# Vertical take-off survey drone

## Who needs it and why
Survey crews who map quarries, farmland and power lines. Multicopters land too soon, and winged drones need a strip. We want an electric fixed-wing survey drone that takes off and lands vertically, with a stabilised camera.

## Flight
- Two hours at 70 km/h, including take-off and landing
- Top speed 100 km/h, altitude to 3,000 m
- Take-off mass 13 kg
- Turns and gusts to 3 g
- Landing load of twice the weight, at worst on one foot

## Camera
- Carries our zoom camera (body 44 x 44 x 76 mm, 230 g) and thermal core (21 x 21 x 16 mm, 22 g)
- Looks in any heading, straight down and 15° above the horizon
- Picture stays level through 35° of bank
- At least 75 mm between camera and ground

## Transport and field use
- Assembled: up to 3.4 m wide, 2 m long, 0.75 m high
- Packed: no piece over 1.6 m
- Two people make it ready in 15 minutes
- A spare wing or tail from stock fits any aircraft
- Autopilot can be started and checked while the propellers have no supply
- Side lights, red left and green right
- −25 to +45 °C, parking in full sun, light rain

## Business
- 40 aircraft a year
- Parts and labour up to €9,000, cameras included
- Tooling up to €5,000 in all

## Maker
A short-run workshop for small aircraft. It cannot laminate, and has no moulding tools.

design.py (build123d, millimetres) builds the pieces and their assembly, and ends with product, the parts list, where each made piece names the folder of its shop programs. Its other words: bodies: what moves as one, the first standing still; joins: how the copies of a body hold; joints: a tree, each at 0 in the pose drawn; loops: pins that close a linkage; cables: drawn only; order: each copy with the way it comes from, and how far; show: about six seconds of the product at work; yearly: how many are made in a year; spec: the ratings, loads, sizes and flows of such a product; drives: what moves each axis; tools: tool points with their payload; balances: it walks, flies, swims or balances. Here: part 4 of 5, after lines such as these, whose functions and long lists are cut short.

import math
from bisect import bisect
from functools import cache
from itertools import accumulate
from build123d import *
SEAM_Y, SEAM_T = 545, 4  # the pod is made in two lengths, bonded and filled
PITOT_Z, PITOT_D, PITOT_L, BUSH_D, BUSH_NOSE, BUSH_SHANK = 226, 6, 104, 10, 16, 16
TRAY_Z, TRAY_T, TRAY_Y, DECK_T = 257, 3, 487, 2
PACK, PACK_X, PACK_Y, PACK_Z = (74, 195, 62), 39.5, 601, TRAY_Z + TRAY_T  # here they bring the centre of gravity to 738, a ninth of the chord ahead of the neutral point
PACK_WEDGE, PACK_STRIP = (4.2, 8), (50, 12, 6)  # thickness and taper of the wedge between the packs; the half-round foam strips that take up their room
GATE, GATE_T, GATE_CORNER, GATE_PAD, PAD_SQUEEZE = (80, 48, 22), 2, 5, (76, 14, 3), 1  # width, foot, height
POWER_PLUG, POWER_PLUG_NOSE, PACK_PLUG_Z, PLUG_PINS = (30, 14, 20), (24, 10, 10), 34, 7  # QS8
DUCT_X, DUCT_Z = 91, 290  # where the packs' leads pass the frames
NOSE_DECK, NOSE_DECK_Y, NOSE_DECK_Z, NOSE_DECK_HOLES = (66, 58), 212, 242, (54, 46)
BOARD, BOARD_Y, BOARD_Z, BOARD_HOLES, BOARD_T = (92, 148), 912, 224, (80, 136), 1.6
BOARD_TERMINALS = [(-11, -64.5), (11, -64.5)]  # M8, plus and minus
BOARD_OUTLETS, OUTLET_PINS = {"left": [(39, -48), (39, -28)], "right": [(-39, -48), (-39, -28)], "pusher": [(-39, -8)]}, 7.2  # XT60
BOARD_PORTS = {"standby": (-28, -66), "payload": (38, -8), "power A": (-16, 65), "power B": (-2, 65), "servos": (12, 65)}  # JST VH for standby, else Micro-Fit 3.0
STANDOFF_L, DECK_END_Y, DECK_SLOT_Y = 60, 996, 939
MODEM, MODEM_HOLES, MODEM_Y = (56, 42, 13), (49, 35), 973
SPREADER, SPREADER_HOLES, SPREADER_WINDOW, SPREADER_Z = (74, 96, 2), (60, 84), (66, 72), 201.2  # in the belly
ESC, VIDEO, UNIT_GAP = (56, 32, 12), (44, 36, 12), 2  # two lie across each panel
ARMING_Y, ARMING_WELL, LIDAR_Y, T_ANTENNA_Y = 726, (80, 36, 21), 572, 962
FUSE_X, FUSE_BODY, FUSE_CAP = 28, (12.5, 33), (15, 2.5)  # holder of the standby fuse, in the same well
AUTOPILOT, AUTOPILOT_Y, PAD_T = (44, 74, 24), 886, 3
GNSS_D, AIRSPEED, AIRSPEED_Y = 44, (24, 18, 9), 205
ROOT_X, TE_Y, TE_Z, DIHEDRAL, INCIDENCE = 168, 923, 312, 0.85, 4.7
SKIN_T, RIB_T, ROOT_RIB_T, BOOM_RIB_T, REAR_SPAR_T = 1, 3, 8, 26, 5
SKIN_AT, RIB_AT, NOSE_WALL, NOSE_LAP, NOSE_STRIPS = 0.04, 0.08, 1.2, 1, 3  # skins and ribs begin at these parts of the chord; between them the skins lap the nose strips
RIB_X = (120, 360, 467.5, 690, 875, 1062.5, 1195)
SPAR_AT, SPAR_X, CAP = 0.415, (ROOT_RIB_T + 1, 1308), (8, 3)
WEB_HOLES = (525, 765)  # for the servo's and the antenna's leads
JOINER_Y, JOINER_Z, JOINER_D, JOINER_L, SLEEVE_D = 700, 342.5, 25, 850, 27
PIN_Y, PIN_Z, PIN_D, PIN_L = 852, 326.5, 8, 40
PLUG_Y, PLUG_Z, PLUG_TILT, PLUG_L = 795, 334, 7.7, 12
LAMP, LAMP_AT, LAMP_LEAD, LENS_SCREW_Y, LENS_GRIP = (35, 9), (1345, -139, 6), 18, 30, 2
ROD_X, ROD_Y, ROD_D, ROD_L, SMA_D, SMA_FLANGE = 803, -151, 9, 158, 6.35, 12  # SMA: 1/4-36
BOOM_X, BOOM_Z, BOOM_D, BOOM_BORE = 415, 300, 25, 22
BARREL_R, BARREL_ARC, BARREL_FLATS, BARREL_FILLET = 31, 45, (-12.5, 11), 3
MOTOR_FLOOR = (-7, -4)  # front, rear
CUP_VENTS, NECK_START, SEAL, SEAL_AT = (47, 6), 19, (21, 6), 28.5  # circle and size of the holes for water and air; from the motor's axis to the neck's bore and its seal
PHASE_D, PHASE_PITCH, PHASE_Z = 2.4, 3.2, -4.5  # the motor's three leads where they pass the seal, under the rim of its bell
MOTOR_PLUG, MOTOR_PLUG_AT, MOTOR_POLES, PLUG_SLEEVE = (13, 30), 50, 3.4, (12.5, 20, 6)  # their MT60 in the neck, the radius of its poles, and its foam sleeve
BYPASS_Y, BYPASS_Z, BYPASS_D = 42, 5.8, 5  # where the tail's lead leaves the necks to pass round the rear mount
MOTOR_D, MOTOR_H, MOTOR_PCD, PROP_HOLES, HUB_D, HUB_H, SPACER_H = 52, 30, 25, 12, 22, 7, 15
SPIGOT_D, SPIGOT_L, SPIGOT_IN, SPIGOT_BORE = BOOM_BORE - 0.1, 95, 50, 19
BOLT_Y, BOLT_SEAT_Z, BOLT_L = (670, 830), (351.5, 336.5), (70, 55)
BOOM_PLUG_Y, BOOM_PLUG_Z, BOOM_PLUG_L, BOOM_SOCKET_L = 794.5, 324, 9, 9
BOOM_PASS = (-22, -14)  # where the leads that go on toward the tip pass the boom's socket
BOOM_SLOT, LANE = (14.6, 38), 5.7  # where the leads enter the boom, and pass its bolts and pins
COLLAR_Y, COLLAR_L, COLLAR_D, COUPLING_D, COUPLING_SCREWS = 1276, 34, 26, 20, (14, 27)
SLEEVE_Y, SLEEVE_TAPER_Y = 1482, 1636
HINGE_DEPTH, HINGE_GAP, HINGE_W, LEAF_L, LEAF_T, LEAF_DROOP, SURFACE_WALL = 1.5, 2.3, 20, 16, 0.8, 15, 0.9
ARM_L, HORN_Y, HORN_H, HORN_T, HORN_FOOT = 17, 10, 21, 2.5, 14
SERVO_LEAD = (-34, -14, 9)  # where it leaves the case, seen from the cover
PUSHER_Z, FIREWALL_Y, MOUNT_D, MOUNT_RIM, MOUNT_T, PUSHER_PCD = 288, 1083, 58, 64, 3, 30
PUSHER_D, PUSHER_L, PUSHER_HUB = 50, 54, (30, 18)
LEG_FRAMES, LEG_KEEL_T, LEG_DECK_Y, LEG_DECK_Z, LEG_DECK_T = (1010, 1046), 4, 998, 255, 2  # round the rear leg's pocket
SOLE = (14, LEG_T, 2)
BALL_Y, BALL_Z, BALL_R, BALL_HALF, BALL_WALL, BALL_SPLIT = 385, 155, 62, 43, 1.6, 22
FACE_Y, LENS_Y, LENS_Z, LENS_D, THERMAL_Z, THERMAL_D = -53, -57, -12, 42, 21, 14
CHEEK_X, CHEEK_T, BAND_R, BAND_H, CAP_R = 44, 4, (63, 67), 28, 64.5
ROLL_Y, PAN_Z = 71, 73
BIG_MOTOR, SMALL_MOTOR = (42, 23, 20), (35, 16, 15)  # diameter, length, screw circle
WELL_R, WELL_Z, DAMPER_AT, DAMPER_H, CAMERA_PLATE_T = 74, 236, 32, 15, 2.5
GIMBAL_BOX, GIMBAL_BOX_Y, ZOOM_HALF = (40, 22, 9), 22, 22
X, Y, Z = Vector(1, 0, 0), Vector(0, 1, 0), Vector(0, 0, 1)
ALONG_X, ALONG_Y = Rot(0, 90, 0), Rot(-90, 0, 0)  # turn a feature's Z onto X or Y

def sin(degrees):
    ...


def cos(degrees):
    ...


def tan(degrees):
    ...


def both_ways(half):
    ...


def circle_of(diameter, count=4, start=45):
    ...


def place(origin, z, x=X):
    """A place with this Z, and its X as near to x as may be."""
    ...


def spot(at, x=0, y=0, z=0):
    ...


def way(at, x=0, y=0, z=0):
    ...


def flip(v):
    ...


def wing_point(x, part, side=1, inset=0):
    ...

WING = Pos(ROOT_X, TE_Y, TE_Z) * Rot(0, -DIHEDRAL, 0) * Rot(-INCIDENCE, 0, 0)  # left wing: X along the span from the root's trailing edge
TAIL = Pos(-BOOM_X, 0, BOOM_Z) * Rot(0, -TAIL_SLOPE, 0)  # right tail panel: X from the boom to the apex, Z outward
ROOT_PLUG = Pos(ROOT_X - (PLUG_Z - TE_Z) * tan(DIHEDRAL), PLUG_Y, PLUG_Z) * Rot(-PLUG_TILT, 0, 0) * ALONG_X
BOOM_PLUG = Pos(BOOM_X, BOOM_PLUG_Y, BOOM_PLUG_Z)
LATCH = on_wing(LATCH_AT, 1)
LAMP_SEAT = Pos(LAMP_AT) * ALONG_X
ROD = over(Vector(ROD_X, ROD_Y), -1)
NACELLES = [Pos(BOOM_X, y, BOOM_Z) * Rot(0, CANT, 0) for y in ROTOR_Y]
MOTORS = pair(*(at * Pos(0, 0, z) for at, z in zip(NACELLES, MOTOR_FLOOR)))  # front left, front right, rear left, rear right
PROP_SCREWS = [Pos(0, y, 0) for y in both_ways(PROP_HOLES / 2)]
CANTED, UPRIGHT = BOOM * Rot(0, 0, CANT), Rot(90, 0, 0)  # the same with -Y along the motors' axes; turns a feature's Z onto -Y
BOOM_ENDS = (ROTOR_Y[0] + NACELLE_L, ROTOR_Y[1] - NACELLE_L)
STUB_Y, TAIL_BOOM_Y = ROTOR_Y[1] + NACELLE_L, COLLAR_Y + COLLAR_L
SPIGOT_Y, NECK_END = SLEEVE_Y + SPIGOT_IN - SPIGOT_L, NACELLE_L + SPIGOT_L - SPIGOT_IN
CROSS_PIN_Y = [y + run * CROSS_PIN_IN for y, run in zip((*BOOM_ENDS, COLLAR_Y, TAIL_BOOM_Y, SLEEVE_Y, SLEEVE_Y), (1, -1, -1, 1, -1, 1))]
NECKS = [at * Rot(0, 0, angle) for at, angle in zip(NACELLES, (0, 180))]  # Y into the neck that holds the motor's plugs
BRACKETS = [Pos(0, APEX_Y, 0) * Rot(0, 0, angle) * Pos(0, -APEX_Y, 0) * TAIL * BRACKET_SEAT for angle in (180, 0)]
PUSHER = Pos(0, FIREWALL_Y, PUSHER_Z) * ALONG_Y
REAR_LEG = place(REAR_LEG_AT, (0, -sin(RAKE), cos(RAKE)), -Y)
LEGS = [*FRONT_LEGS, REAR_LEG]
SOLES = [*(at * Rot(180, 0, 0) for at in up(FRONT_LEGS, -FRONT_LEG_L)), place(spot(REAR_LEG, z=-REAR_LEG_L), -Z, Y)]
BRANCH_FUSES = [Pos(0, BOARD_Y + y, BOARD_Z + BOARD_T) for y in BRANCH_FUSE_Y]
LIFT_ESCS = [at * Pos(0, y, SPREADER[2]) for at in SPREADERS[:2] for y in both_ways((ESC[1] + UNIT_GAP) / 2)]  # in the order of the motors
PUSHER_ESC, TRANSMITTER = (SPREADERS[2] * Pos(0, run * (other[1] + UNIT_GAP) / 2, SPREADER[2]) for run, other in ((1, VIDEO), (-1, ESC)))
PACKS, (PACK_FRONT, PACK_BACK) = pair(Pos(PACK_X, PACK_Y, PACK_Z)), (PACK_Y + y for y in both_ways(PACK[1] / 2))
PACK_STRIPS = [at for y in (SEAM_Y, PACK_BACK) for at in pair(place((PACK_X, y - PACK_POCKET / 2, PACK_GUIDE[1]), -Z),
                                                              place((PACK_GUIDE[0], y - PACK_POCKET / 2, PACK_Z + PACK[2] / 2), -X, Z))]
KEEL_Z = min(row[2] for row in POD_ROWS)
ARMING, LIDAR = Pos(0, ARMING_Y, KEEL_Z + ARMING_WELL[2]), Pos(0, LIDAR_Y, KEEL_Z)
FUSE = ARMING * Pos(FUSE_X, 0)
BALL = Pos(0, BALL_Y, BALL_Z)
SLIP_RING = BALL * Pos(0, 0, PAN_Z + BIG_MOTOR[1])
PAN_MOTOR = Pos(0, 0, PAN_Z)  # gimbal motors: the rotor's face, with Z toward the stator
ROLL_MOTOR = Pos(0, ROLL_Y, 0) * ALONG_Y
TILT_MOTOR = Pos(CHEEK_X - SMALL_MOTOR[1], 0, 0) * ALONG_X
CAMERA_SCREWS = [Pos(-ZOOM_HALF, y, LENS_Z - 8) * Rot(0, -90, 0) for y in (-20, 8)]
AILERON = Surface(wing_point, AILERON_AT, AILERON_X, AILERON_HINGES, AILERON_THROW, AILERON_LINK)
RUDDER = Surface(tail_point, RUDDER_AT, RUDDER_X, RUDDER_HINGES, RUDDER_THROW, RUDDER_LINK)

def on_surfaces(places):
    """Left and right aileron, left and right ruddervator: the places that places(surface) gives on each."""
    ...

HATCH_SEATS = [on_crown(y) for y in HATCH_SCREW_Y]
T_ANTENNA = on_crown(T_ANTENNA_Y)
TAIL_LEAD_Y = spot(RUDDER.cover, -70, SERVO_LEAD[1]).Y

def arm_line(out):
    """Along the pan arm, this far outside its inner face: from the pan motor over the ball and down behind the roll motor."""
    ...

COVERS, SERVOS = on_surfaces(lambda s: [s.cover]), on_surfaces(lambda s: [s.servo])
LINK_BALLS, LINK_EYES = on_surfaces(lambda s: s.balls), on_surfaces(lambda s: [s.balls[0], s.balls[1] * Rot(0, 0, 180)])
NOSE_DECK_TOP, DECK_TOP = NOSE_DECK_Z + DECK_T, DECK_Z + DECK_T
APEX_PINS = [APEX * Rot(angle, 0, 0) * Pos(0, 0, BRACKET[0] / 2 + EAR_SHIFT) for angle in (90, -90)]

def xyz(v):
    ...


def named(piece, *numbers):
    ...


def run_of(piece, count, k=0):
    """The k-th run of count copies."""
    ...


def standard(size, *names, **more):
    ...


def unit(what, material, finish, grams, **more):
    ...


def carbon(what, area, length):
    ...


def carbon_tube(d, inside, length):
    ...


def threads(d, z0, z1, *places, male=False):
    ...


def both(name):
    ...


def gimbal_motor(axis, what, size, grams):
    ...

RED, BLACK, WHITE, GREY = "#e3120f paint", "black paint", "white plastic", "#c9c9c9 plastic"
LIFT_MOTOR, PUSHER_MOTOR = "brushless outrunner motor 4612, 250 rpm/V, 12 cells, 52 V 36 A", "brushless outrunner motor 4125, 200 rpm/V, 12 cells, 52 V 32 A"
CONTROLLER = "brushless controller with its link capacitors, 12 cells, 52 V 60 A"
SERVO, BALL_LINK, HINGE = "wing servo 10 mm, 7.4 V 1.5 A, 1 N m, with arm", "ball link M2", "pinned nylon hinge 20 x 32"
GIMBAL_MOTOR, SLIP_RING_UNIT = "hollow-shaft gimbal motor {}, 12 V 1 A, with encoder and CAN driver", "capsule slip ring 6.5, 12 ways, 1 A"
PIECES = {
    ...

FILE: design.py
    **standard(f"ROD M2x{RUDDER.link - 14}", "Tail pushrod"),
    **standard("BEARING 6801", "Idler inner ring", "Idler outer ring"),

    "Wing joiner": carbon_tube(JOINER_D, JOINER_D - 4, JOINER_L),  # sold with its sleeves as a sliding set
    "Pod sleeve": carbon_tube(SLEEVE_D, JOINER_D + 0.1, 2 * ROOT_X - 2),
    "Wing sleeve": carbon_tube(SLEEVE_D, JOINER_D + 0.1, JOINER_L / 2 + 0.5 - ROOT_X),
    **dict.fromkeys(both("boom tube"), carbon_tube(BOOM_D, BOOM_BORE, BOOM_ENDS[1] - BOOM_ENDS[0])),  # the supplier cuts the tubes' holes and slots
    "Stub tube": carbon_tube(BOOM_D, BOOM_BORE, COLLAR_Y - STUB_Y),
    "Tail tube": carbon_tube(BOOM_D, BOOM_BORE, SLEEVE_Y - TAIL_BOOM_Y),
    "Spar cap": carbon(f"strip {CAP[0]} x {CAP[1]}", CAP[0] * CAP[1], SPAR_X[1] - SPAR_X[0]),

    "Lift stator": unit(LIFT_MOTOR, "steel", "copper", 110, threads=threads(3, 0, 4.5, *circle_of(MOTOR_PCD))),
    "Lift bell": unit(LIFT_MOTOR, "aluminium", "blackened steel", 85, threads=threads(3, MOTOR_H, 20.6, *PROP_SCREWS)),
    "Pusher stator": unit(PUSHER_MOTOR, "steel", "aluminium", 200, threads=threads(4, 0, 7, *circle_of(PUSHER_PCD))),
    "Pusher bell": unit(PUSHER_MOTOR, "aluminium", "aluminium", 150, threads=threads(8, PUSHER_L + PUSHER_HUB[1] + 15, PUSHER_L + PUSHER_HUB[1] - 3, male=True)),
    "Clockwise rotor": unit("carbon propeller 17 x 5.8, clockwise", "carbon fibre", "black plastic", 27),
    "Anticlockwise rotor": unit("carbon propeller 17 x 5.8, anticlockwise", "carbon fibre", "black plastic", 27),
    "Pusher propeller": unit("wooden pusher propeller 17 x 10", "beech", "#5a2f12 paint", 48),
    "Propeller washer": unit("propeller washer 24 x 8.4 x 2", "aluminium", "aluminium", 2),
    "Lift controller": unit(f"{CONTROLLER}, limited to 36 A", "aluminium", BLACK, 58),
    "Pusher controller": unit(f"{CONTROLLER}, limited to 32 A", "aluminium", BLACK, 58),
    "Neck seal": unit(f"split EPDM cable seal for a bore of {SPIGOT_BORE}, three ways", "rubber EPDM", "black rubber", 2),
    "Motor plug": unit("MT60 plug and socket, three poles, 30 A, 60 A for seconds", "PA6", "yellow plastic", 7),
    "Plug sleeve": unit("foam tube {0} x {1}, cut to {2}".format(*PLUG_SLEEVE), "foam", "black foam", 0.3),
    "Servo": unit(SERVO, "aluminium", BLACK, 21),
    "Servo arm": unit(SERVO, "aluminium", "aluminium", 2, threads=threads(2, 0, -2.5, Pos(0, ARM_L))),
    "Link ball": unit(BALL_LINK, "steel", "steel", 0.3),
    "Link eye": unit(BALL_LINK, "PA6", "black plastic", 0.3, threads=threads(2, 14, 6, Pos(0, 0, 2.5) * ALONG_Y)),
    "Fixed leaf": unit(HINGE, "PA6", WHITE, 0.5),
    "Moving leaf": unit(HINGE, "PA6", WHITE, 0.4),
    "Sole": unit("self-adhesive rubber pad {} x {} x {}".format(*SOLE), "rubber", "black rubber", 0.3),
    "Latch": unit("over-centre draw latch 80 mm, 300 N", "stainless steel", "stainless steel", 14),
    "Keeper": unit("keeper plate for a draw latch", "stainless steel", "stainless steel", 3),

    "Battery pack": unit("lithium-ion pouch pack 6S 22.2 V 22 Ah, 10 C, in a hard sleeve, with protection board, thermistor, pull loop and QS8 socket", "lithium cells", "#2a4a8a plastic", 2100),
    "Pack strip": unit("self-adhesive half-round foam strip {1} x {2} with slip skin, {0} long".format(*PACK_STRIP), "foam", "black foam", 0.5),
    "Gate pad": unit("self-adhesive foam pad {} x {} x {}".format(*GATE_PAD), "foam", "black foam", 1),
    "Thumb screw": unit("knurled thumb screw DIN 464 M5 x 12", "aluminium", "aluminium", 6, threads=threads(5, -12, 0, male=True)),
    "Pack plug": unit("QS8 anti-spark plug, 180 A", "PA6", "black plastic", 20),
    "Arming socket": unit("QS8 socket, 180 A", "PA6", "black plastic", 18),
    "Arming plug": unit("QS8 anti-spark loop key with fuse, 58 V 200 A", "PA6", "red plastic", 30),
    "Standby fuse": unit("panel holder with a screw cap and a ceramic fuse 5 x 20, 5 A, breaks 1500 A at 150 V DC", "PA6", "black plastic", 6),
    "Branch fuse": unit("ceramic fuse 10 x 38 with board pins, 50 A, breaks 10 kA at 500 V DC", "glass", WHITE, 10),
    "Wing socket": unit("D-sub socket 24W7: 6 x 40 A, coax and 17 signal contacts", "PA6", "black plastic", 28),
    "Wing plug": unit("D-sub plug 24W7 with float bushes: 6 x 40 A, coax and 17 signal contacts", "PA6", "black plastic", 28),
    "Boom socket": unit("Datamate Mix-Tek socket: 6 x 40 A at 4 mm pitch and 4 signal contacts", "PA6", "black plastic", 7),
    "Boom plug": unit("Datamate Mix-Tek plug with guide pins and float bushes: 6 x 40 A at 4 mm pitch and 4 signal contacts", "PA6", "black plastic", 7),
    "Tail socket": unit("round socket, 3 contacts, 5 A", "PA6", "black plastic", 4),
    "Tail plug": unit("round plug, 3 contacts, 5 A", "PA6", "black plastic", 2),
    "Standoff": unit(f"hexagon standoff M3 x {STANDOFF_L}, male and female", "aluminium", "aluminium", 4.3,
                     threads=threads(3, 0, -6, male=True) + threads(3, STANDOFF_L, STANDOFF_L - 8)),
    "Autopilot pad": unit("self-adhesive damping pad 40 x 60 x 3", "foam", "black foam", 2),
    "Autopilot": unit("autopilot with triple inertial sensors, barometer, two supply inlets and two servo rails, 5 V 3 W", "ABS", "orange plastic", 75),
    "Modem": unit("telemetry modem 868 MHz, 5 V 5 W", "aluminium", BLACK, 36),
    "Satellite receiver": unit("satellite receiver with compass, 5 V 0.5 W", "ABS", "black plastic", 28),
    "Video transmitter": unit("video transmitter, 12 V 6 W", "aluminium", BLACK, 34),
    "Gimbal controller": unit("gimbal controller with video switch, CAN, 12 V 1 W", "ABS", "black plastic", 12),
    "Airspeed sensor": unit("airspeed sensor, 5 V 0.1 W", "ABS", "black plastic", 5),
    "Rangefinder": unit("laser rangefinder, 5 V 0.6 W", "ABS", "black plastic", 12),
    "Pitot probe": unit(f"pitot-static probe {PITOT_D} x {PITOT_L}", "aluminium", "aluminium", 7),
    "T antenna": unit("dipole antenna 868 MHz", "PVC", WHITE, 6),
    "Antenna socket": unit("SMA bulkhead socket", "brass", "brass", 5, threads=threads(SMA_D, 7, 0, male=True)),
    "Rod antenna": unit("rod antenna with SMA plug", "PVC", "black plastic", 14, threads=threads(SMA_D, 0, 8)),
    "Red light": unit("navigation light strip, red, 12 V 1 W", "FR4", "red plastic", 2),
    "Green light": unit("navigation light strip, green, 12 V 1 W", "FR4", "green plastic", 2),

    "Damper": unit(f"rubber bobbin mount 12 x {DAMPER_H}, M3 male and female", "rubber", "black rubber", 3,
                   threads=threads(3, 0, -5, male=True) + threads(3, DAMPER_H, DAMPER_H - 5)),
    **gimbal_motor("Pan", GIMBAL_MOTOR.format(3510), BIG_MOTOR, 92),
    **gimbal_motor("Roll", GIMBAL_MOTOR.format(3510), BIG_MOTOR, 92),
    **gimbal_motor("Tilt", GIMBAL_MOTOR.format(2804), SMALL_MOTOR, 50),
    "Slip ring": unit(SLIP_RING_UNIT, "PA6", "black plastic", 2),
    "Slip ring rotor": unit(SLIP_RING_UNIT, "PA6", "black plastic", 1),
    "Zoom camera": unit("block camera with 20x zoom and inertial sensor, 12 V 4 W", "aluminium", BLACK, 230, threads=threads(2.5, 0, -5, *CAMERA_SCREWS)),
    "Thermal camera": unit("thermal camera core 640 x 512, 12 V 1 W", "aluminium", BLACK, 22),
    "Camera window": unit(f"coated glass window {LENS_D + 2} x 2", "glass", "#241a3a plastic", 8),
    "Thermal window": unit(f"germanium window {THERMAL_D + 2} x 1.5", "glass", "#30303a plastic", 1.6),
}


# ---------------------------------------------------------------- What moves

SIDES = ("Left", "Right")
ROTORS = ("front left rotor", "front right rotor", "rear left rotor", "rear right rotor")
PROPELLERS = ("Clockwise rotor-1", "Anticlockwise rotor-1", "Anticlockwise rotor-2", "Clockwise rotor-2")
FLAPS = ("Left aileron", "Right aileron", "Left ruddervator", "Right ruddervator")
COVER_COPIES = ("Servo cover A-1", "Servo cover B-1", "Servo cover B-2", "Servo cover A-2")
ROD_COPIES = named("Aileron pushrod", 1, 2) + named("Tail pushrod", 1, 2)
LEG_COPIES = (*run_of("Front leg", 2), "Rear leg-1")
PANEL_UNITS = (run_of("Lift controller", 2), run_of("Lift controller", 2, 1), ["Pusher controller-1", "Video transmitter-1"])
HINGE_LINES = on_surfaces(lambda s: s.hinges[:1])


def leaves(k, moving):
    """Those of one surface's two hinges that move with it, or that stay on its panel."""
    plain, outer = ("Moving leaf", "Floating leaf") if moving else ("Fixed leaf", "Outer leaf")
    return [f"{plain}-{k + 1}", f"{outer}-{k + 1}"] if k < 2 else run_of(plain, 2, k - 1)


def rotor_screws(k):
    return run_of("Rear rotor screw" if k > 1 else "Front rotor screw", 2, k % 2)


def hinge(name, on, at, axis, limits=None):
    return {"name": name, "type": "hinge", "on": on, "moves": name, "at": xyz(at.position), "axis": xyz(axis), **({"range": list(limits)} if limits else {})}


def drive(joint, fixed, moving, rated, peak, speed):
    return {"joint": joint, "by": [fixed, moving], "rated": rated, "peak": peak, "speed": speed}


BODIES = {
    "airframe": ["Pod centre-1"],
    "pusher": ["Pusher bell-1", "Pusher propeller-1", "Propeller washer-1", "Propeller nut-1"],
    "pan": ["Pan rotor-1", "Slip ring rotor-1", "Pan arm-1", "Roll stator-1", *run_of("Gimbal screw", 8)],
    "roll": ["Roll rotor-1", "Yoke-1", "Tilt stator-1", "Idler pin-1", "Idler inner ring-1",
             *run_of("Cheek cap", 2), *run_of("Cheek screw", 4), *run_of("Idler screw", 2), *run_of("Gimbal screw", 8, 1)],
    "tilt": ["Tilt rotor-1", "Ball shell-1", "Ball back-1", "Idler outer ring-1", "Zoom camera-1", "Thermal camera-1", "Camera window-1", "Thermal window-1",
             "Gimbal controller-1", "Balance weight-1", *run_of("Ball screw", 2), *run_of("Camera screw", 2), *run_of("Gimbal screw", 4, 4)],
}
JOINTS = [hinge("pusher", "airframe", PUSHER, Y), hinge("pan", "airframe", BALL * PAN_MOTOR, Z),
          hinge("roll", "pan", BALL * ROLL_MOTOR, Y, both_ways(40)), hinge("tilt", "roll", BALL * TILT_MOTOR, X, (-40, 90))]
DRIVES = [drive("pusher", "Pusher stator-1", "Pusher bell-1", 0.8, 1.5, 48000), drive("pan", "Pan stator-1", "Pan rotor-1", 0.15, 0.2, 120),
          drive("roll", "Roll stator-1", "Roll rotor-1", 0.15, 0.2, 120), drive("tilt", "Tilt stator-1", "Tilt rotor-1", 0.06, 0.08, 120)]
LOOPS = []
for k, name in enumerate(ROTORS):
    BODIES[name] = [f"Lift bell-{k + 1}", PROPELLERS[k], *rotor_screws(k), *([f"Rotor spacer-{k - 1}", f"Rotor pilot-{k - 1}"] if k > 1 else [])]
    JOINTS.append(hinge(name, "airframe", MOTORS[k], way(MOTORS[k], z=1 if PROPELLERS[k].startswith("Anti") else -1)))
    DRIVES.append(drive(name, f"Lift stator-{k + 1}", f"Lift bell-{k + 1}", 0.7, 1.35, 55200))
for k, flap in enumerate(FLAPS):
    name, axis, (inner, outer) = flap.lower(), way(HINGE_LINES[k], x=1), (2 * k + 1, 2 * k + 2)
    BODIES[name] = [f"{flap}-1", f"Horn-{k + 1}", *leaves(k, True), f"Link ball-{outer}", f"Link screw-{outer}"]
    BODIES[f"{name} servo"] = [f"Servo arm-{k + 1}", f"Link ball-{inner}", f"Link screw-{inner}"]
    BODIES[f"{name} link"] = [ROD_COPIES[k], *run_of("Link eye", 2, k), *run_of("Link nut", 2, k)]
    JOINTS += [hinge(name, "airframe", HINGE_LINES[k], axis, both_ways((AILERON, RUDDER)[k // 2].throw)), hinge(f"{name} servo", "airframe", SERVOS[k], axis),
               hinge(f"{name} link", f"{name} servo", LINK_BALLS[2 * k] * Pos(0, 0, 2.5), axis)]
    LOOPS.append({"between": [f"{name} link", name], "at": xyz(spot(LINK_BALLS[2 * k + 1], z=2.5)), "axis": xyz(axis)})
    DRIVES.append(drive(name, f"Servo-{k + 1}", f"Servo arm-{k + 1}", 0.6, 1.5, 220))  # at the surface: 1 N m at stall, geared 1.8 by arm and horn


# ---------------------------------------------------------------- What holds

# "glue" is epoxy, with these exceptions: foam tape under the boxes on the decks and in the ball; heat-conducting silicone under the controllers and the
#   video transmitter, which lets go at a pull; silicone round the windows; retaining compound on the rotors' pilots; solder at the branch fuses
# Wing bushes, boom bushes and incidence pins are bonded in jigs, so that every wing and boom of a hand fits every aircraft; the plugs float to their sockets.
# "press" on an insert: it is knurled, and set with heat. On a QS8 plug: its sprung contacts hold it with 50 N, and it pulls out by hand
# "linked": the latch's loop is hooked over its keeper and drawn tight, and opens by hand.
# Every screw in a metal thread without a lock nut is set with thread locker, except the field screws of hatches, gate, booms and tail, which have a dry locking patch.

def joined(how, to, *copies):
    return [[copy, to, how] for copy in copies]


def wing_frame(k):
    side = SIDES[k]
    return [f"{side} root rib-1", f"{side} boom rib-1", *(f"Rib {n + 1}-{k + 1}" for n in range(len(RIB_X)))]


def nose_strips(k):
    return [f"{SIDES[k]} nose strip {n + 1}-1" for n in range(NOSE_STRIPS)]


def cross_pins(k, *stations):
    return named("Cross pin", *(2 * n + k + 1 for n in stations))


def side_joins(k):
    side, n = SIDES[k], k + 1
    bushes, webs = [f"Front boom bush-{n}", f"Rear boom bush-{n}"], [f"Spar web-{n}", f"Spar doubler-{n}", f"Joiner web-{n}"]
    under_skins = [*wing_frame(k), *webs, *nose_strips(k), f"{side} aileron spar-1", f"{side} winglet-1"]
    glued = {
        f"{side} lower skin-1": [*under_skins, f"Spar cap-{n}", f"{side} servo frame-1", f"{side} upper skin-1"],
        f"{side} upper skin-1": [*under_skins, f"Spar cap-{n + 2}"],
        f"Spar web-{n}": [*wing_frame(k), *named("Spar cap", n, n + 2)],
        f"Spar doubler-{n}": [*wing_frame(k)[:3], *named("Spar cap", n, n + 2)],
        f"Joiner web-{n}": [*wing_frame(k)[:2], f"Wing sleeve-{n}"],
        f"{side} root rib-1": [f"Wing sleeve-{n}", f"Incidence pin-{n}"],
        f"{side} boom rib-1": [f"Wing sleeve-{n}", f"Boom socket-{n}", *named("Wing bush", n, n + 2)],
        f"{side} winglet-1": [("Red light-1", "Green light-1")[k], f"Winglet plug-{n}"],
        f"{side} aileron spar-1": leaves(k, False),
        f"Outer leaf-{n}": [f"Hinge pin-{n}"],
        f"{side} aileron-1": [*leaves(k, True), f"Horn-{n}"],
        f"{side} boom tube-1": [f"Front motor mount-{n}", f"Rear motor mount-{n}", *named("Saddle nut", n, n + 2), f"{side} pylon-1", *bushes],
        f"{side} pylon-1": bushes,
        f"Rotor spacer-{n}": [f"Rotor pilot-{n}"],
        f"Front motor mount-{n}": [f"Nacelle nose-{n}", f"Nacelle tail-{n}", *cross_pins(k, 0)],
        f"Nacelle nose-{n}": [f"Nacelle tail-{n}"],
        f"Rear motor mount-{n}": [*named("Nacelle tail", n + 2, n + 4), f"Stub tube-{n}", f"Coupling socket-{n}", *cross_pins(k, 1, 2)],
        f"Coupling socket-{n}": [f"Tail socket-{n}"],
        f"Coupling plug-{n}": [f"Tail tube-{n}", f"Tail plug-{n}", *cross_pins(k, 3)],
        f"Spigot-{n}": [f"Tail tube-{n}", f"{side} tail panel-1", *cross_pins(k, 4, 5)],
        f"{side} tail panel-1": [*leaves(k + 2, False), f"Apex rib-{n}"],
        f"{side} ruddervator-1": [*leaves(k + 2, True), f"Horn-{n + 2}"],
    }
    return [*(join for to, copies in glued.items() for join in joined("glue", to, *copies)),
            *joined("press", f"Apex rib-{n}", *run_of("Apex insert", 2, k)), *joined("linked", f"Keeper-{n}", f"Latch-{n}"),
            *(join for mount, m in ((f"Front motor mount-{n}", n), (f"Rear motor mount-{n}", n + 2))
              for join in joined("press", mount, f"Neck seal-{m}", f"Plug sleeve-{m}") + joined("press", f"Plug sleeve-{m}", f"Motor plug-{m}")),
            *joined("press", f"Battery pack-{n}", f"Pack plug-{n}")]


JOINS = [
    *joined("glue", "Pod centre-1", "Pod nose-1", *run_of("Seam dowel", 2), "Pod sleeve-1", *run_of("Wing socket", 2), "Battery tray-1", "Arming socket-1",
            "Standby fuse-1", "Rangefinder-1", "Pusher mount-1", "Leg socket-3", *run_of("Pack strip", 4, 1)),
    *joined("glue", "Pod nose-1", "Pitot bush-1", "Battery tray-1", *run_of("Leg socket", 2), *run_of("Pack strip", 4)),
    *joined("press", "Pod nose-1", *run_of("Hatch insert", 2), *run_of("Nose insert", 11), *run_of("Gate insert", 2)),
    *joined("press", "Pod centre-1", *run_of("Hatch insert", 2, 1), *run_of("Centre insert", 16)),
    *joined("glue", "Pitot bush-1", "Pitot probe-1"),
    *joined("press", "Arming socket-1", "Arming plug-1"),
    *joined("glue", "Power board-1", *run_of("Branch fuse", len(BRANCH_FUSES))),
    *joined("glue", "Autopilot pad-1", "Avionics deck-1", "Autopilot-1"),
    *(join for k, units in enumerate(PANEL_UNITS) for join in joined("glue", f"Heat spreader-{k + 1}", *units)),
    *joined("glue", "Pack gate-1", "Gate pad-1"),
    *joined("glue", "Nose deck-1", "Satellite receiver-1", "Airspeed sensor-1"),
    *joined("glue", "Antenna mount-1", "Rear hatch-1", "T antenna-1"),
    *joined("glue", "Antenna pad-1", "Right lower skin-1", "Spar web-2", "Antenna socket-1"),
    *joined("glue", "Pan stator-1", "Slip ring-1"),
    *joined("glue", "Pan rotor-1", "Slip ring rotor-1"),
    *joined("press", "Idler pin-1", "Idler inner ring-1"),
    *joined("glue", "Ball shell-1", "Idler outer ring-1", "Thermal camera-1", "Camera window-1", "Thermal window-1"),
    *joined("glue", "Ball back-1", "Balance weight-1"),
    *joined("glue", "Zoom camera-1", "Gimbal controller-1"),
    *([f"Sole-{k + 1}", copy, "glue"] for k, copy in enumerate(LEG_COPIES)),
    *side_joins(0), *side_joins(1),
]


# ---------------------------------------------------------------- Order of assembly

def put(copies, start=None, travel=40):
    copies = [copies] if isinstance(copies, str) else list(copies)
    return {"put": copies} if start is None else {"put": copies, "from": xyz(Vector(start).normalized()), "travel": travel}


def lead_in(copies, *moves):
    return {**put(copies), "path": [xyz(move) for move in moves]}


def group(name, *steps):
    return {"group": name, "steps": list(steps)}


def flap_groups(k):
    """A surface with its hinges and horn, its servo on the cover, and its link."""
    name, line, servo = FLAPS[k].lower(), HINGE_LINES[k], SERVOS[k]
    ends, hinges, outer = [(2 * k + 1, -1), (2 * k + 2, 1)], list(zip(leaves(k, False), leaves(k, True))), []
    if k < 2:
        (fixed, floating), hinges[1] = hinges[1], f"@{name} hinge"
        outer = [group(f"{name} hinge", put(fixed), put(floating, way(line, y=1), 20), put(f"Hinge pin-{k + 1}", way(line, x=1), 25))]
    return [
        *outer,
        group(name, put(f"{FLAPS[k]}-1"), put(f"Horn-{k + 1}", way(line, z=-1)),
              *(put(copies, way(line, y=-cos(LEAF_DROOP), z=sin(LEAF_DROOP))) for copies in hinges)),
        group(f"{name} servo", put(COVER_COPIES[k]), put([f"Servo-{k + 1}", f"Servo arm-{k + 1}"], way(COVERS[k], z=1)),
              put(run_of("Servo screw", 2, k), way(servo, z=1), 25)),
        group(f"{name} link", put(ROD_COPIES[k]),
              *(put(copies, way(line, y=y), 20) for n, y in ends for copies in (f"Link nut-{n}", [f"Link eye-{n}", f"Link ball-{n}"]))),
    ]

def flap_steps(k):
    name, line, down, aside = FLAPS[k].lower(), HINGE_LINES[k], way(COVERS[k], z=-1), way(SERVOS[k], z=1)
    return [lead_in(f"@{name}", way(line, y=cos(LEAF_DROOP), z=sin(LEAF_DROOP)) * (LEAF_L + 2), way(line, z=60)),
            put(f"@{name} servo", down), put(run_of("Cover screw", 4, k), down, 20),
            lead_in(f"@{name} link", aside * 8, way(line, z=-30)), lead_in(run_of("Link screw", 2, k), aside * 10, way(line, z=-30))]


def wing_group(k):
    side, n, hand = SIDES[k], k + 1, (Vector, flip)[k]
    above, tip, inboard, rod = hand(way(WING, z=1)), hand(way(WING, x=1)), hand(-X), hand(way(WING * ROD, z=1))
    return group(
        f"{side.lower()} wing", put(f"{side} lower skin-1"), *(put(copy, above) for copy in nose_strips(k)), put([f"{side} servo frame-1", f"Spar web-{n}"], above, 60),
        *[put("Antenna pad-1", above), put("Antenna socket-1", -rod, 20)] * k, put(f"Spar cap-{n}", above, 60), put([f"Spar doubler-{n}", f"Joiner web-{n}"], above, 60),
        put(wing_frame(k), above, 60), put(f"Spar cap-{n + 2}", above), put(f"{side} aileron spar-1", above), put(f"Boom socket-{n}", -Z),
        put(named("Wing bush", n, n + 2), Z, 30), put(f"Wing sleeve-{n}", inboard, 270), put([f"Incidence pin-{n}", f"Wing plug-{n}"], inboard),
        put(named("Wing plug screw", n, n + 2), inboard, 20), put(f"{side} winglet-1", above), put(f"Winglet plug-{n}", -above, 20),
        put(f"{side} upper skin-1", above, 230), put(("Red light-1", "Green light-1")[k], tip, 20), put(f"{side} lens-1", tip, 20),
        put(named("Lens screw", n, n + 2), tip, 20), *flap_steps(k), *[put("Rod antenna-1", rod, 30)] * k)


def nacelle_groups(k):
    side, n = SIDES[k].lower(), k + 1
    return [group(f"{side} front nacelle", put(f"Front motor mount-{n}"), put(f"Nacelle tail-{n}", Y, 140), put(f"Nacelle nose-{n}", -Y, 50)),
            group(f"{side} rear nacelle", put(f"Rear motor mount-{n}"), put(f"Nacelle tail-{n + 2}", -Y, 140), put(f"Nacelle tail-{n + 4}", Y, 160))]


def boom_group(k):
    side, n, above = SIDES[k], k + 1, way(MOTORS[k], z=1)
    middle, over_floor = MOTOR_PLUG_AT + MOTOR_PLUG[1] / 2, MOTOR_FLOOR[1] + MOTOR_PLUG[0] / 2 + 0.2
    into_necks = [step for m, run in ((n, -1), (n + 2, 1)) for step in (
        lead_in(f"Motor plug-{m}", above * over_floor, Y * run * middle, above * 30),
        *(lead_in(f"{piece}-{m}", Y * run * (start - NECK_START - 0.2), above * 30) for piece, start in (("Plug sleeve", middle - PLUG_SLEEVE[2] / 2), ("Neck seal", SEAL_AT))))]
    return group(
        f"{side.lower()} boom", put(f"{side} boom tube-1"), put(f"{side} pylon-1", Z), put(named("Saddle nut", n, n + 2), -Z, 20),
        put([f"Front boom bush-{n}", f"Rear boom bush-{n}", f"Boom plug-{n}"], Z, 70), put(named("Boom plug screw", n, n + 2), Z, 20),
        put(f"@{side.lower()} front nacelle", -Y, 60), put(f"@{side.lower()} rear nacelle", Y, 60),
        put(f"Stub tube-{n}", Y, 70), put(f"Coupling socket-{n}", Y, 50), put(f"Tail socket-{n}", Y, 55), put(cross_pins(k, 0, 1, 2), above, 30),
        *into_necks, *(put([f"Lift stator-{m}", f"Lift bell-{m}"], above) for m in (n, n + 2)),
        put(run_of("Front motor screw", 4, k) + run_of("Rear motor screw", 4, k), -above, 20), put(f"Rotor spacer-{n}", above, 20), put(f"Rotor pilot-{n}", above, 20))


def tail_group(k):
    n, outside = k + 1, way(BRACKETS[k], z=1)
    return group(
        f"{SIDES[k].lower()} tail", put(f"{SIDES[k]} tail panel-1"), put(f"Apex rib-{n}", outside, 20), put(run_of("Apex insert", 2, k), outside, 20),
        put(f"Apex bracket-{n}", outside, 20), put(run_of("Bracket screw", 2, k), outside, 30), put(f"Spigot-{n}", -Y, 60), put(f"Tail tube-{n}", -Y, 60),
        put(f"Coupling plug-{n}", -Y, 60), put(f"Tail plug-{n}", -Y, 20), put(cross_pins(k, 3, 4, 5), -way(MOTORS[k], z=1), 30), *flap_steps(k + 2))


def leg_group(k):
    return group(f"leg {k + 1}", put(LEG_COPIES[k]), put(f"Sole-{k + 1}", way(SOLES[k], z=1), 10))


def leg_steps(k):
    """Once the socket's glue has cured."""
    face = way(LEGS[k], y=1)
    return [put(f"@leg {k + 1}", way(LEGS[k], z=-1), 70), put(run_of("Leg screw", 2, k), face, 25), put(run_of("Leg nut", 2, k), -face, 15)]


def side_steps(k):
    """Wing, latch, boom and rotors. After this first time the latch stays on the wing, and only its lever is worked."""
    side, n, hand = SIDES[k], k + 1, (Vector, flip)[k]
    off, above = hand(way(WING * LATCH, z=1)), way(MOTORS[k], z=1)
    return [put(f"@{side.lower()} wing", hand(X), 270), put(f"Keeper-{n}", off, 20), put(named("Keeper screw", n, n + 2), off, 20),
            lead_in(f"Latch-{n}", hand(way(WING * LATCH, y=-3)), off * 20), put(named("Latch screw", n, n + 2), off, 20),
            put(f"@{side.lower()} boom", -Z, 120),
            put([f"Front boom bolt-{n}", f"Rear boom bolt-{n}"], Z, 90), put(PROPELLERS[k::2], above, 20), put(rotor_screws(k) + rotor_screws(k + 2), above)]


def strip_steps(k, out):
    """Into the front (0) or rear (1) collar, through the open seam."""
    return [lead_in(copy, way(at, z=3), out) for copy, at in zip(run_of("Pack strip", 4, k), PACK_STRIPS[4 * k:])]


def pack_step(k):
    """Down through the front hatch onto the deck, aside past the other pack, and aft through both collars."""
    centre = -X * PACKS[k].position.X
    return lead_in(f"Battery pack-{k + 1}", Z * 0.3, -Y * 167, centre * 0.09, -Y * 29, centre * 0.55, -Y * 35, centre * 0.36, Z * 150)


# Each lead is laid as its group is built: in a wing before the upper skin, in a boom before the nacelles. The steps leave the leads out
ORDER = [
    *(step for k in range(4) for step in flap_groups(k)),
    *nacelle_groups(0), *nacelle_groups(1),
    *(build(k) for build in (wing_group, boom_group, tail_group) for k in (0, 1)),
    *(leg_group(k) for k in range(3)),
    group("tail", put("@right tail"), put("@left tail", X), *(step for k, at in enumerate(APEX_PINS) for step in (
        put(f"Apex screw-{k + 1}", way(at, z=1), 20), lead_in(f"Apex nut-{k + 1}", way(at, z=-6), Z * 20)))),
    group("pusher", put("Pusher mount-1"), put(["Pusher stator-1", "Pusher bell-1"], Y), put(run_of("Pusher screw", 4), -Y, 20),
          put("Pusher propeller-1", Y), put("Propeller washer-1", Y, 25), put("Propeller nut-1", Y, 25)),
    group("ball back", put("Ball back-1"), put("Balance weight-1", -Y, 30)),
    group("zoom camera", put("Zoom camera-1"), put("Gimbal controller-1", Z, 20)),
    group("idler", put("Idler pin-1"), put(["Idler inner ring-1", "Idler outer ring-1"], X, 20)),
    group("ball", put("Ball shell-1"), put(["Tilt stator-1", "Tilt rotor-1"], X, 30), lead_in(run_of("Gimbal screw", 4, 4), -X * 12, Y * 50),
          put(["Camera window-1", "Thermal window-1"], -Y, 20), put("Thermal camera-1", Y, 90),
          put("@zoom camera", Y, 90), put(run_of("Camera screw", 2), -X), put("@ball back", Y), put(run_of("Ball screw", 2), Y, 50)),
    group("pan arm", put("Pan arm-1"), put(["Pan stator-1", "Pan rotor-1"], Z, 20), put(run_of("Gimbal screw", 4), -Z, 20),
          put(["Slip ring-1", "Slip ring rotor-1"], Z, 25)),
    group("gimbal", put("Yoke-1"), put(["Roll stator-1", "Roll rotor-1"], Y, 20), put(run_of("Gimbal screw", 4, 2), -Y, 20), put("@ball", -Y, 130),
          put(run_of("Gimbal screw", 4, 3), X, 20), put("@idler", -X, 20), put(run_of("Idler screw", 2), -X, 20), put("Cheek cap-1", X, 20),
          put("Cheek cap-2", -X, 20), put(run_of("Cheek screw", 2), X, 20), put(run_of("Cheek screw", 2, 1), -X, 20),
          put("@pan arm", Y, 130), put(run_of("Gimbal screw", 4, 1), Y, 20)),
    group("nose deck", put("Nose deck-1"), put("Satellite receiver-1", Z, 20), put("Airspeed sensor-1", -Z, 20)),
    *(group(f"panel {k + 1}", put(f"Heat spreader-{k + 1}"), put(units, Z, 20)) for k, units in enumerate(PANEL_UNITS)),
    group("gate", put("Pack gate-1"), put("Gate pad-1", Y, 10)),
    group("power board", put("Power board-1"), put(run_of("Branch fuse", len(BRANCH_FUSES)), Z, 20)),
    group("avionics", put("Avionics deck-1"), put(["Autopilot pad-1", "Modem-1"], Z, 20), put("Autopilot-1", Z, 20),
          put(run_of("Modem screw", 4), Z, 30), put(run_of("Modem nut", 4), -Z, 20)),
    group("rear hatch", put("Rear hatch-1"), put("Antenna mount-1", way(T_ANTENNA, z=1), 20), put("T antenna-1", way(T_ANTENNA, z=1), 20)),
    group("nose", put("Pod nose-1"), *(put(f"Hatch insert-{k + 1}", way(HATCH_SEATS[k], z=1), 20) for k in (0, 1)), put(run_of("Nose insert", 11), Z, 140),
          put(run_of("Gate insert", 2), Z, 120), put("Pitot bush-1", -Y), put("Pitot probe-1", -Y, 60),
          *(put(f"Leg socket-{k + 1}", way(LEGS[k], z=-1), 70) for k in (0, 1)), *strip_steps(0, Y * 40)),

    put("Pod centre-1"), *(put(f"Hatch insert-{k + 1}", way(HATCH_SEATS[k], z=1), 20) for k in (2, 3)), put(run_of("Centre insert", 4), Z, 150),
    put(named("Centre insert", *range(5, 17)), -Z, 20), put("Pod sleeve-1", X, 350), put("Wing socket-1", X, 20), put("Wing socket-2", -X, 20), put("Battery tray-1", -Y, 250),
    put(["Arming socket-1", "Standby fuse-1", "Rangefinder-1"], -Z, 60), put("@pusher", Y), put("Leg socket-3", way(REAR_LEG, z=-1), 70),
    *strip_steps(1, -Y * 200), put(run_of("Seam dowel", 2), -Y, 20), put("@nose", -Y),
    *(step for k in range(3) for step in leg_steps(k)), *(put(f"@panel {k + 1}", -Z, 30) for k in range(3)), put(run_of("Spreader screw", 12), -Z, 20),
    put("@power board", Z, 150), put(run_of("Standoff", 4), Z, 160), put("@avionics", Z, 100), put(run_of("Deck screw", 4), Z, 100),
    lead_in("@nose deck", Z * 25, Y * 120, Z * 120), put(run_of("Deck screw", 4, 1), Z, 120),
    put(run_of("Damper", 4), Z, 140), put("Camera plate-1", Z, 120), put(run_of("Damper screw", 4), Z, 120),
    put("@gimbal", -Z, 90), put(run_of("Pan screw", 4), Z, 120), lead_in("Pack deck-1", Z * 5, -Y * 10, Z * 120), put(run_of("Pack deck screw", 3), Z, 120),
    put("Wing joiner-1", X, 600), *side_steps(0), *side_steps(1), put("@tail", Y, 60),
    *(put(run_of("Coupling screw", 2, k), way(MOTORS[k], z=1), 20) for k in (0, 1)),
    pack_step(0), pack_step(1), lead_in("@gate", Z * 0.3, -Y * 30, Z * 110), put(run_of("Thumb screw", 2), Z, 110),
    *(lead_in(f"Pack plug-{k + 1}", -Y * 35, -X * at.position.X / 2, Z * 100) for k, at in enumerate(PACKS)),
    put("Front hatch-1", Z), put("@rear hatch", Z),
    *(put(copy, way(at, z=1), 20) for copy, at in zip([*run_of("Hatch screw", 3), "Flush hatch screw-1"], HATCH_SEATS)),
    put("Arming plug-1", -Z, 30),
]


# ---------------------------------------------------------------- Wiring

PLUS, MINUS, SIGNAL, PHASE = "red rubber", "black rubber", "grey rubber", "blue rubber"
PAIR, TRIPLE = (PLUS, MINUS), (PLUS, MINUS, SIGNAL)
BOARD_TOP, BUS_Z, PILOT_Z, UNIT_Z = BOARD_Z + BOARD_T, 243, DECK_TOP + 10, SPREADER_Z + SPREADER[2] + 8
PILOT_FRONT, PILOT_BACK = (AUTOPILOT_Y + y for y in both_ways(AUTOPILOT[1] / 2))
WING_CONTACTS, BOOM_CONTACTS, POWER_ROW, SIGNAL_ROW = (7, 14, 21), (4.5, 8.5, 12.5), -2.4, 3.8  # a motor's phases, ahead of each plug's middle or behind it
PHASE_LANES, COIL_R, COIL_PITCH, COIL_TURNS = [(-1, -1.7), (-1, 1.7), (1, -1.7)], 7, 36, 4  # side and height in the boom; the slack there


def route(body, d, *points):
    """Straight runs, joined by bends of a little over three diameters."""
    points = [Vector(p) for p in points]
    runs = [(b - a).normalized() for a, b in zip(points, points[1:])]
    marks = [(points[0], runs[0])]
    for corner, before, after in zip(points[1:], runs, runs[1:]):
        back = max(3.4 * d * tan(before.get_angle(after) / 2), d)
        marks += [(corner - before * back, before), (corner + after * back, after)]
    return [[body, xyz(p), xyz(along)] for p, along in [*marks, (points[-1], runs[-1])]]


def wire(d, finish, *points):
    return {"d": d, "finish": finish, "through": route("airframe", d, *points)}


def cores(lead):
    """A lead with several finishes is that many cores, which lie side by side all the way."""
    finishes, marks = lead["finish"], lead["through"]
    if isinstance(finishes, str):
        return [lead]
    pitch, before = 360 / len(finishes), Vector(marks[0][2])
    core, side, frames = lead["d"] / (1 + 1 / sin(pitch / 2)), Plane((0, 0, 0), z_dir=before).x_dir, []
    for _, point, along in marks:
        after = Vector(along)
        side, before = side - (before + after) * side.dot(after) / (1 + before.dot(after)), after
        frames.append(place(point, along, side))
    return [{"d": round(core, 2), "finish": finish, "through": [[body, xyz((at * off).position), along] for (body, _, along), at in zip(marks, frames)]}
            for finish, off in zip(finishes, circle_of(lead["d"] - core, len(finishes)))]


def rising(at, height):
    """From a terminal or socket of the board straight up."""
    return [Vector(at[0], BOARD_Y + at[1], z) for z in (BOARD_TOP, height)]


def outlet_pins(name):
    """Plus and minus of each outlet."""
    return [(x, y + shift) for x, y in BOARD_OUTLETS[name] for shift in both_ways(OUTLET_PINS / 2)]


def unit_end(at, size, side, y=0):
    """Where a lead leaves the left (1) or right (-1) end of a unit on a belly panel."""
    return Vector(side * size[0] / 2, at.position.Y + y, UNIT_Z)


def beside(end, x):
    """The last run of a lead, from x straight into a unit's end."""
    return Vector(x, end.Y, end.Z), end


def battery_wires():
    """Both leave the plugs to the left, so that the harness swings out of the packs' way."""
    d, inner, outer = 6.5, *(PACK_X + x for x in both_ways(PLUG_PINS))
    y, z, key = PACK_FRONT - POWER_PLUG[2], PACK_Z + PACK_PLUG_Z, ARMING.position.Z + POWER_PLUG[2]
    high, low, minus = DUCT_Z + 4, DUCT_Z - 4, rising(BOARD_TERMINALS[1], 268)[::-1]
    tap, fused = PLUG_PINS + 5, spot(FUSE, z=FUSE_BODY[1])
    return [wire(d, PLUS, (inner, y, z), (inner, y - 23, z), (-inner, y - 23, z), (-inner, y, z)),  # the packs in series
            wire(d, PLUS, (outer, y, z), (outer, y - 23, z), (DUCT_X, y - 23, high), (DUCT_X, ARMING_Y, high), (PLUG_PINS, ARMING_Y, high), (PLUG_PINS, ARMING_Y, key)),
            wire(d, MINUS, (-outer, y, z), (-outer, y - 33, z), (DUCT_X, y - 33, low), (DUCT_X, ARMING_Y, low), (minus[0].X, ARMING_Y + 44, 268), *minus),
            wire(d, PLUS, (-PLUG_PINS, ARMING_Y, key), (-PLUG_PINS, ARMING_Y, 268), *rising(BOARD_TERMINALS[0], 268)[::-1]),
            wire(2.5, PLUS, (tap, ARMING_Y, key), (tap, ARMING_Y, key + 9), (FUSE_X - FUSE_BODY[0] / 2, ARMING_Y, key + 9)),  # to the standby fuse, sleeved
            wire(2.5, PLUS, fused, fused + Z * 12, (FUSE_X, ARMING_Y + 60, 256), *rising(BOARD_PORTS["standby"], 256)[::-1])]


def pusher_wires():
    feeds = [wire(4, finish, *rising(pin, 262), (-70, BOARD_Y + pin[1], 262), *beside(unit_end(PUSHER_ESC, ESC, -1, y), -58))
             for pin, finish, y in zip(outlet_pins("pusher"), PAIR, (-8, 0))]
    phases = [wire(3, PHASE, *beside(end, 52)[::-1], (52, end.Y, z), (x, LEG_FRAMES[0] - 6, z), (x, FIREWALL_Y, z))
              for x, z in ((-1.7, 266), (0, 269), (1.7, 266)) for end in [unit_end(PUSHER_ESC, ESC, 1, 4 * x)]]
    end = unit_end(PUSHER_ESC, ESC, -1, 8)
    return [*feeds, *phases, wire(2.5, SIGNAL, (-AUTOPILOT[0] / 2, PILOT_BACK - 4, PILOT_Z), (-54, PILOT_BACK - 4, PILOT_Z), *beside(end, -52))]


def forward_bus(x, lane):
    """From the autopilot down, and past the arming socket."""
    return (x, PILOT_FRONT, PILOT_Z), (x, PILOT_FRONT - 22, PILOT_Z), (x, PILOT_FRONT - 22, BUS_Z), (lane, ARMING_Y + 25, BUS_Z), (lane, PACK_BACK - 10, BUS_Z)


def from_payload_port(shift, x):
    start = rising((BOARD_PORTS["payload"][0], BOARD_PORTS["payload"][1] + shift), 248)
    return *start, (x, start[1].Y, 248)


def avionics_wires():
    sensor_z, z, gnss = NOSE_DECK_Z - 6.5, NOSE_DECK_TOP + 5, GNSS_D / 2
    supplies = [wire(d, TRIPLE, *rising(BOARD_PORTS[name], 255), (x, DECK_SLOT_Y, 255), (x, DECK_SLOT_Y, PILOT_Z), (x, PILOT_BACK, PILOT_Z))
                for name, d in (("power A", 3), ("power B", 3), ("servos", 4)) for x in BOARD_PORTS[name][:1]]
    return [*supplies,
            wire(3, TRIPLE, (5, PILOT_BACK, PILOT_Z - 3), (5, MODEM_Y - MODEM[1] / 2, PILOT_Z - 3)),
            wire(2, MINUS, (12, MODEM_Y, DECK_TOP + MODEM[2]), (12, MODEM_Y, 316), (42, MODEM_Y, 318), (42, 930, 322), (-42, 930, 326),
                 (-42, T_ANTENNA_Y - 2, 330), spot(T_ANTENNA, z=-26), spot(T_ANTENNA, z=16.2)),  # a loop lets the hatch be lifted
            wire(2.5, TRIPLE, *forward_bus(-17, -24), (0, LIDAR_Y, BUS_Z - 6), (0, LIDAR_Y, KEEL_Z + 20)),
            wire(3, TRIPLE, *forward_bus(-21, -32), (-32, TRAY_Y - 15, BUS_Z), (-47, BALL_Y + 55, BUS_Z), (-47, BALL_Y - 45, BUS_Z), (-47, NOSE_DECK_Y, z), (-gnss, NOSE_DECK_Y, z)),
            wire(1.8, TRIPLE, (gnss, NOSE_DECK_Y, z), (42, NOSE_DECK_Y, z), (42, AIRSPEED_Y + 3, sensor_z), (AIRSPEED[0] / 2, AIRSPEED_Y + 3, sensor_z)),
            wire(4, WHITE, (0, PITOT_L, PITOT_Z), (0, 130, PITOT_Z), (0, 165, sensor_z + 2), (0, AIRSPEED_Y - AIRSPEED[1] / 2, sensor_z + 2))]  # twin hose


def payload_wires():
    """Supply and bus reach the pan motor's driver, and go on from there into the slip ring; all lie under the pack deck."""
    ring, over_ring, driver = spot(SLIP_RING, z=1.5).Z, PACK_Z - DECK_T - 1.2, SLIP_RING.position.Z - 2.6
    picture = unit_end(TRANSMITTER, VIDEO, -1, -12)

    def to_pan(x):
        return (x, SEAM_Y + 20, BUS_Z), (x, TRAY_Y - 10, BUS_Z), (x, BALL_Y + 50, driver), (x, BALL_Y + math.sqrt(BIG_MOTOR[0] ** 2 / 4 - x * x), driver)

    loops = [wire(1.2, finish, (x, BALL_Y, ring), (x, BALL_Y, over_ring), (x, BALL_Y + 35, over_ring), (x, BALL_Y + 35, driver), to_pan(x)[-1])
             for x, finish in zip((-2.1, -0.7, 0.7), TRIPLE)]
    return [*loops, wire(3, PAIR, *from_payload_port(-2, 68), (68, ARMING_Y + 60, 248), (46, ARMING_Y + 20, BUS_Z), (46, PACK_BACK - 10, BUS_Z), *to_pan(8)),
            wire(2, SIGNAL, *forward_bus(20, 41), *to_pan(-8)),
            wire(2.5, PAIR, *from_payload_port(2, 56), *beside(unit_end(TRANSMITTER, VIDEO, 1), 52)),
            wire(1.2, MINUS, (2.1, BALL_Y, ring), (2.1, BALL_Y, over_ring), (2.1, BALL_Y + 50, over_ring), (2.1, TRAY_Y - 10, BUS_Z + 3), (2.1, SEAM_Y + 10, BUS_Z + 3),
                 (-38, PACK_BACK - 10, BUS_Z), (-38, ARMING_Y + 60, BUS_Z), (-49, PIN_Y - 15, BUS_Z), *beside(picture, -49))]


def gimbal_wires():
    """From the slip ring along the grooves of arm and yoke, and through the motors' hollow shafts."""
    d, back, band, groove = 1.2, ROLL_Y + BIG_MOTOR[1], BAND_R[0] + 1.1, arm_line(1.25)

    def on(body, *points):
        return route(body, d, *(spot(BALL, *p) for p in points))

    def down_the_arm(x, *end):
        start, low = SLIP_RING.position.Z - BALL_Z - 17, (groove @ 1).X
        marks = [["pan", xyz(spot(BALL, x, (edge @ 1).X, (edge @ 1).Y)), xyz((0, (edge % 1).X, (edge % 1).Y))] for edge in groove.order_edges()[:-1]]
        return on("pan", (x, 0, start), (x, 0, (groove @ 0).Y), (x, 8, (groove @ 0).Y)) + marks + on("pan", (x, low, 16), *(end or ((x, low, 0), (x, back - 4, 0))))

    def round_the_yoke(z, *end):
        return on("roll", (z, ROLL_Y, z), (z, band, z), *((band * sin(a), band * cos(a), z) for a in (12, 23, 34)), (CHEEK_X + 1.3, 45.3, z), *end)

    top, box = LENS_Z + ZOOM_HALF, GIMBAL_BOX_Y - GIMBAL_BOX[1] / 2
    leads = [down_the_arm(-1.3, (-1.3, back + d / 2, 7)),  # roll motor
             down_the_arm(1.3) + round_the_yoke(1.3, (CHEEK_X + d / 2, 7, 1.3)),  # tilt motor
             down_the_arm(0) + round_the_yoke(0, (CHEEK_X + 1.3, 0, 0), (CHEEK_X - 4, 0, 0)) + on("tilt", (CHEEK_X - 16, 0, 0), (ZOOM_HALF, 0, 0)),  # zoom camera
             on("tilt", (8, -2, top), (8, -2, top + 5), (8, box, top + 5)),  # on to the controller
             on("tilt", (0, FACE_Y + 29, THERMAL_Z), (0, -15, THERMAL_Z), (0, 0, top + 5), (0, box, top + 5))]  # thermal camera
    return [{"d": d, "finish": TRIPLE, "through": through} for through in leads]


def in_wing(x, part):
    return spot(WING, *(wing_point(x, part, 1) + wing_point(x, part, -1)) / 2)


def contact(y, depth, row=POWER_ROW):
    """Behind the wing's plug, or behind the pod's socket if depth is negative; y and row are from the plug's middle."""
    return spot(ROOT_PLUG, row, y, depth)


def coiled(lead, run, rest):
    """Lets a phase lead go on along the boom in a loose coil, which pays out 70 as its plug is drawn into the cup."""
    body, point, _ = lead["through"][-1]
    centre = Vector(math.copysign(BOOM_X, point[0]), point[1], BOOM_Z)
    out, steps = (Vector(point) - centre).normalized(), 6 * COIL_TURNS
    for step in range(1, steps):
        arm = out.rotate(Axis.Y, 60 * step) * COIL_R
        along = Y * run * COIL_PITCH + Y.cross(arm) * 2 * math.pi
        lead["through"].append([body, xyz(centre + arm + Y * run * COIL_PITCH * step / 6), xyz(along.normalized())])
    return {**lead, "through": lead["through"] + rest["through"]}


def side_wires(k):
    """All leads of one wing, its boom and its half of the tail; the points are those of the left side."""
    def lead(d, finish, *points):
        return wire(d, finish, *((Vector, flip)[k](Vector(p)) for p in points))

    def to_socket(y, x, row=POWER_ROW):
        return contact(y, x - ROOT_X, row), contact(y, -PLUG_L, row)

    def to_boom_socket(start, end, row=POWER_ROW):
        return contact(start, PLUG_L, row), contact(start, PLUG_L + 20, row), spot(BOOM_PLUG, 0, end, BOOM_SOCKET_L + 11), spot(BOOM_PLUG, 0, end, BOOM_SOCKET_L)

    def down_the_boom(y, side, z, end):
        return spot(BOOM_PLUG, side, y, -BOOM_PLUG_L), (BOOM_X + side * LANE, BOOM_PLUG_Y + y, BOOM_Z + z), (BOOM_X + side * LANE, end, BOOM_Z + z)

    def outward(start, y, part, last):
        return (contact(start, PLUG_L, SIGNAL_ROW), *(spot(BOOM_PLUG, x, y, BOOM_SOCKET_L + 3) for x in both_ways(25)),
                *(in_wing(x, part) for x in (RIB_X[1], last)))

    def under_the_tray(x, z):
        """Over the arming plug's well and through the frame behind the packs, going forward."""
        return (x, ARMING_Y + 34, z), (x, PACK_BACK - 8, z)

    wires = []
    for rear, run in enumerate((-1, 1)):
        own, other, neck = LIFT_ESCS[2 * rear + k], LIFT_ESCS[2 * rear + 1 - k], NECKS[rear]  # a controller is fed at one end, and has its phases at the other
        for n, (pin, finish) in enumerate(zip(outlet_pins("left")[2 - 2 * rear:], PAIR)):
            x = 69 - 7 * rear + 3.5 * n
            way_in = () if rear else ((x, ARMING_Y + 70, 240), *under_the_tray(48 + 3.5 * n, 234))
            wires.append(lead(3, finish, *rising(pin, 260), (x, BOARD_Y + pin[1], 260), *way_in, *beside(unit_end(other, ESC, 1, -7 * n), 48 + 3.5 * n)))
        y, way_in = PILOT_FRONT + 25 - 5 * rear, () if rear else ((50, ARMING_Y + 80, 250), *under_the_tray(44, 234))
        wires.append(lead(2, SIGNAL, (AUTOPILOT[0] / 2, y, PILOT_Z), (50, y, PILOT_Z), (50, y, 270), *way_in, *beside(unit_end(other, ESC, 1, 7), 44)))
        coil, poles = BOLT_Y[rear] + run * 10, [neck * Pos(MOTOR_POLES * sin(120 * n), MOTOR_PLUG_AT, MOTOR_POLES * cos(120 * n)) for n in (-1, 0, 1)]
        for n, (in_wing_plug, in_boom_plug, (side, z)) in enumerate(zip(WING_CONTACTS, BOOM_CONTACTS, PHASE_LANES)):
            x, pole = 44 + 3.5 * n, poles[1 - run * (n - 1)]
            way_out = () if rear else under_the_tray(x, 228)[::-1]
            lane = [(BOOM_X + side * LANE, y, BOOM_Z + z) for y in (coil + run * COIL_TURNS * COIL_PITCH, CROSS_PIN_Y[rear] + run * 4)]
            wires += [lead(3, PHASE, *beside(unit_end(own, ESC, 1, 6 * (n - 1)), x)[::-1], *way_out, *to_socket(run * in_wing_plug, 66 + 4 * n)),
                      lead(3, PHASE, *to_boom_socket(run * in_wing_plug, run * in_boom_plug)),
                      coiled(lead(3, PHASE, *down_the_boom(run * in_boom_plug, side, z, coil)), run, lead(3, PHASE, *lane, *(spot(pole, y=MOTOR_PLUG[1] + y) for y in (6, 0))))]
        wires += [lead(PHASE_D, PHASE, *(spot(pole, y=y) for y in (0, -3)), *(spot(neck, n * PHASE_PITCH, y, PHASE_Z) for y in (SEAL_AT + SEAL[1] + 2.5, SEAL_AT - 2)),
                       spot(neck, n * PHASE_PITCH, 20, MOTOR_FLOOR[rear] + 2.5)) for n, pole in enumerate(poles, -1)]
    wires += [lead(3.5, TRIPLE, (AUTOPILOT[0] / 2, 862, PILOT_Z), (50, 862, PILOT_Z), *to_socket(2, 55, SIGNAL_ROW)), lead(2, TRIPLE, *to_boom_socket(0, 0, SIGNAL_ROW))]
    past_plug = [spot(NACELLES[1], x, -y, BYPASS_Z) for x, y in ((3.5, NECK_END + 10), (3.5, NECK_END - 15), (5.3, MOTOR_PLUG_AT + MOTOR_PLUG[1] + 6))]  # under its sleeve
    bypass = [(5.3, BYPASS_Y - 1), (16, BYPASS_Y - 1), (25, 26), (BARREL_R + 1.3, 9)]  # inside the fairing, clear of the motor's cup
    centred = [(BOOM_X, y, BOOM_Z) for y in (BOLT_Y[1] + 22, BOLT_Y[1] + COIL_TURNS * COIL_PITCH)]  # through the phases' coil
    wires.append(lead(2, TRIPLE, *down_the_boom(0, 1, 4, BOLT_Y[1] + 6), *centred, *past_plug,
                      *(spot(NACELLES[1], x, run * y, BYPASS_Z) for run in (-1, 1) for x, y in bypass[::-run]),
                      spot(NACELLES[1], 5.3, 70, BYPASS_Z), *(spot(CANTED, 3.5, 0, COLLAR_Y - y) for y in (50, 10))))
    servo = [flip(spot(TAIL * RUDDER.cover, SERVO_LEAD[0] - x, *SERVO_LEAD[1:])) for x in (14, 0)]
    wires.append(lead(2, TRIPLE, *(spot(CANTED, -3.5, 0, y) for y in (COLLAR_Y + 10, TAIL_LEAD_Y)), *servo))
    servo = [spot(WING * AILERON.cover, SERVO_LEAD[0] - x, *SERVO_LEAD[1:]) for x in (30, 0)]
    wires.append(lead(2, TRIPLE, *outward(-20, BOOM_PASS[0] + 1.5, 0.525, WEB_HOLES[0] - 22), *servo))
    lamp = [spot(WING * LAMP_SEAT, 0, LAMP_LEAD, z) for z in (-20, 0)]
    wires.append(lead(2, PAIR, *outward(-8, BOOM_PASS[1] - 1.5, 0.57, WEB_HOLES[1]), in_wing(RIB_X[4], 0.56), in_wing(SPAR_X[1] + 10, 0.56), *lamp))
    if k:
        wires.append(lead(2, MINUS, *beside(unit_end(TRANSMITTER, VIDEO, 1, 10), 58)[::-1], (68, PIN_Y, 262), *to_socket(0, 62)))
        wires.append(lead(2, MINUS, *outward(-14, sum(BOOM_PASS) / 2, 0.545, WEB_HOLES[1] - 25), spot(WING * ROD, 0, -25, -15), spot(WING * ROD, z=-15), spot(WING * ROD, z=-SKIN_T - 6)))
    return wires
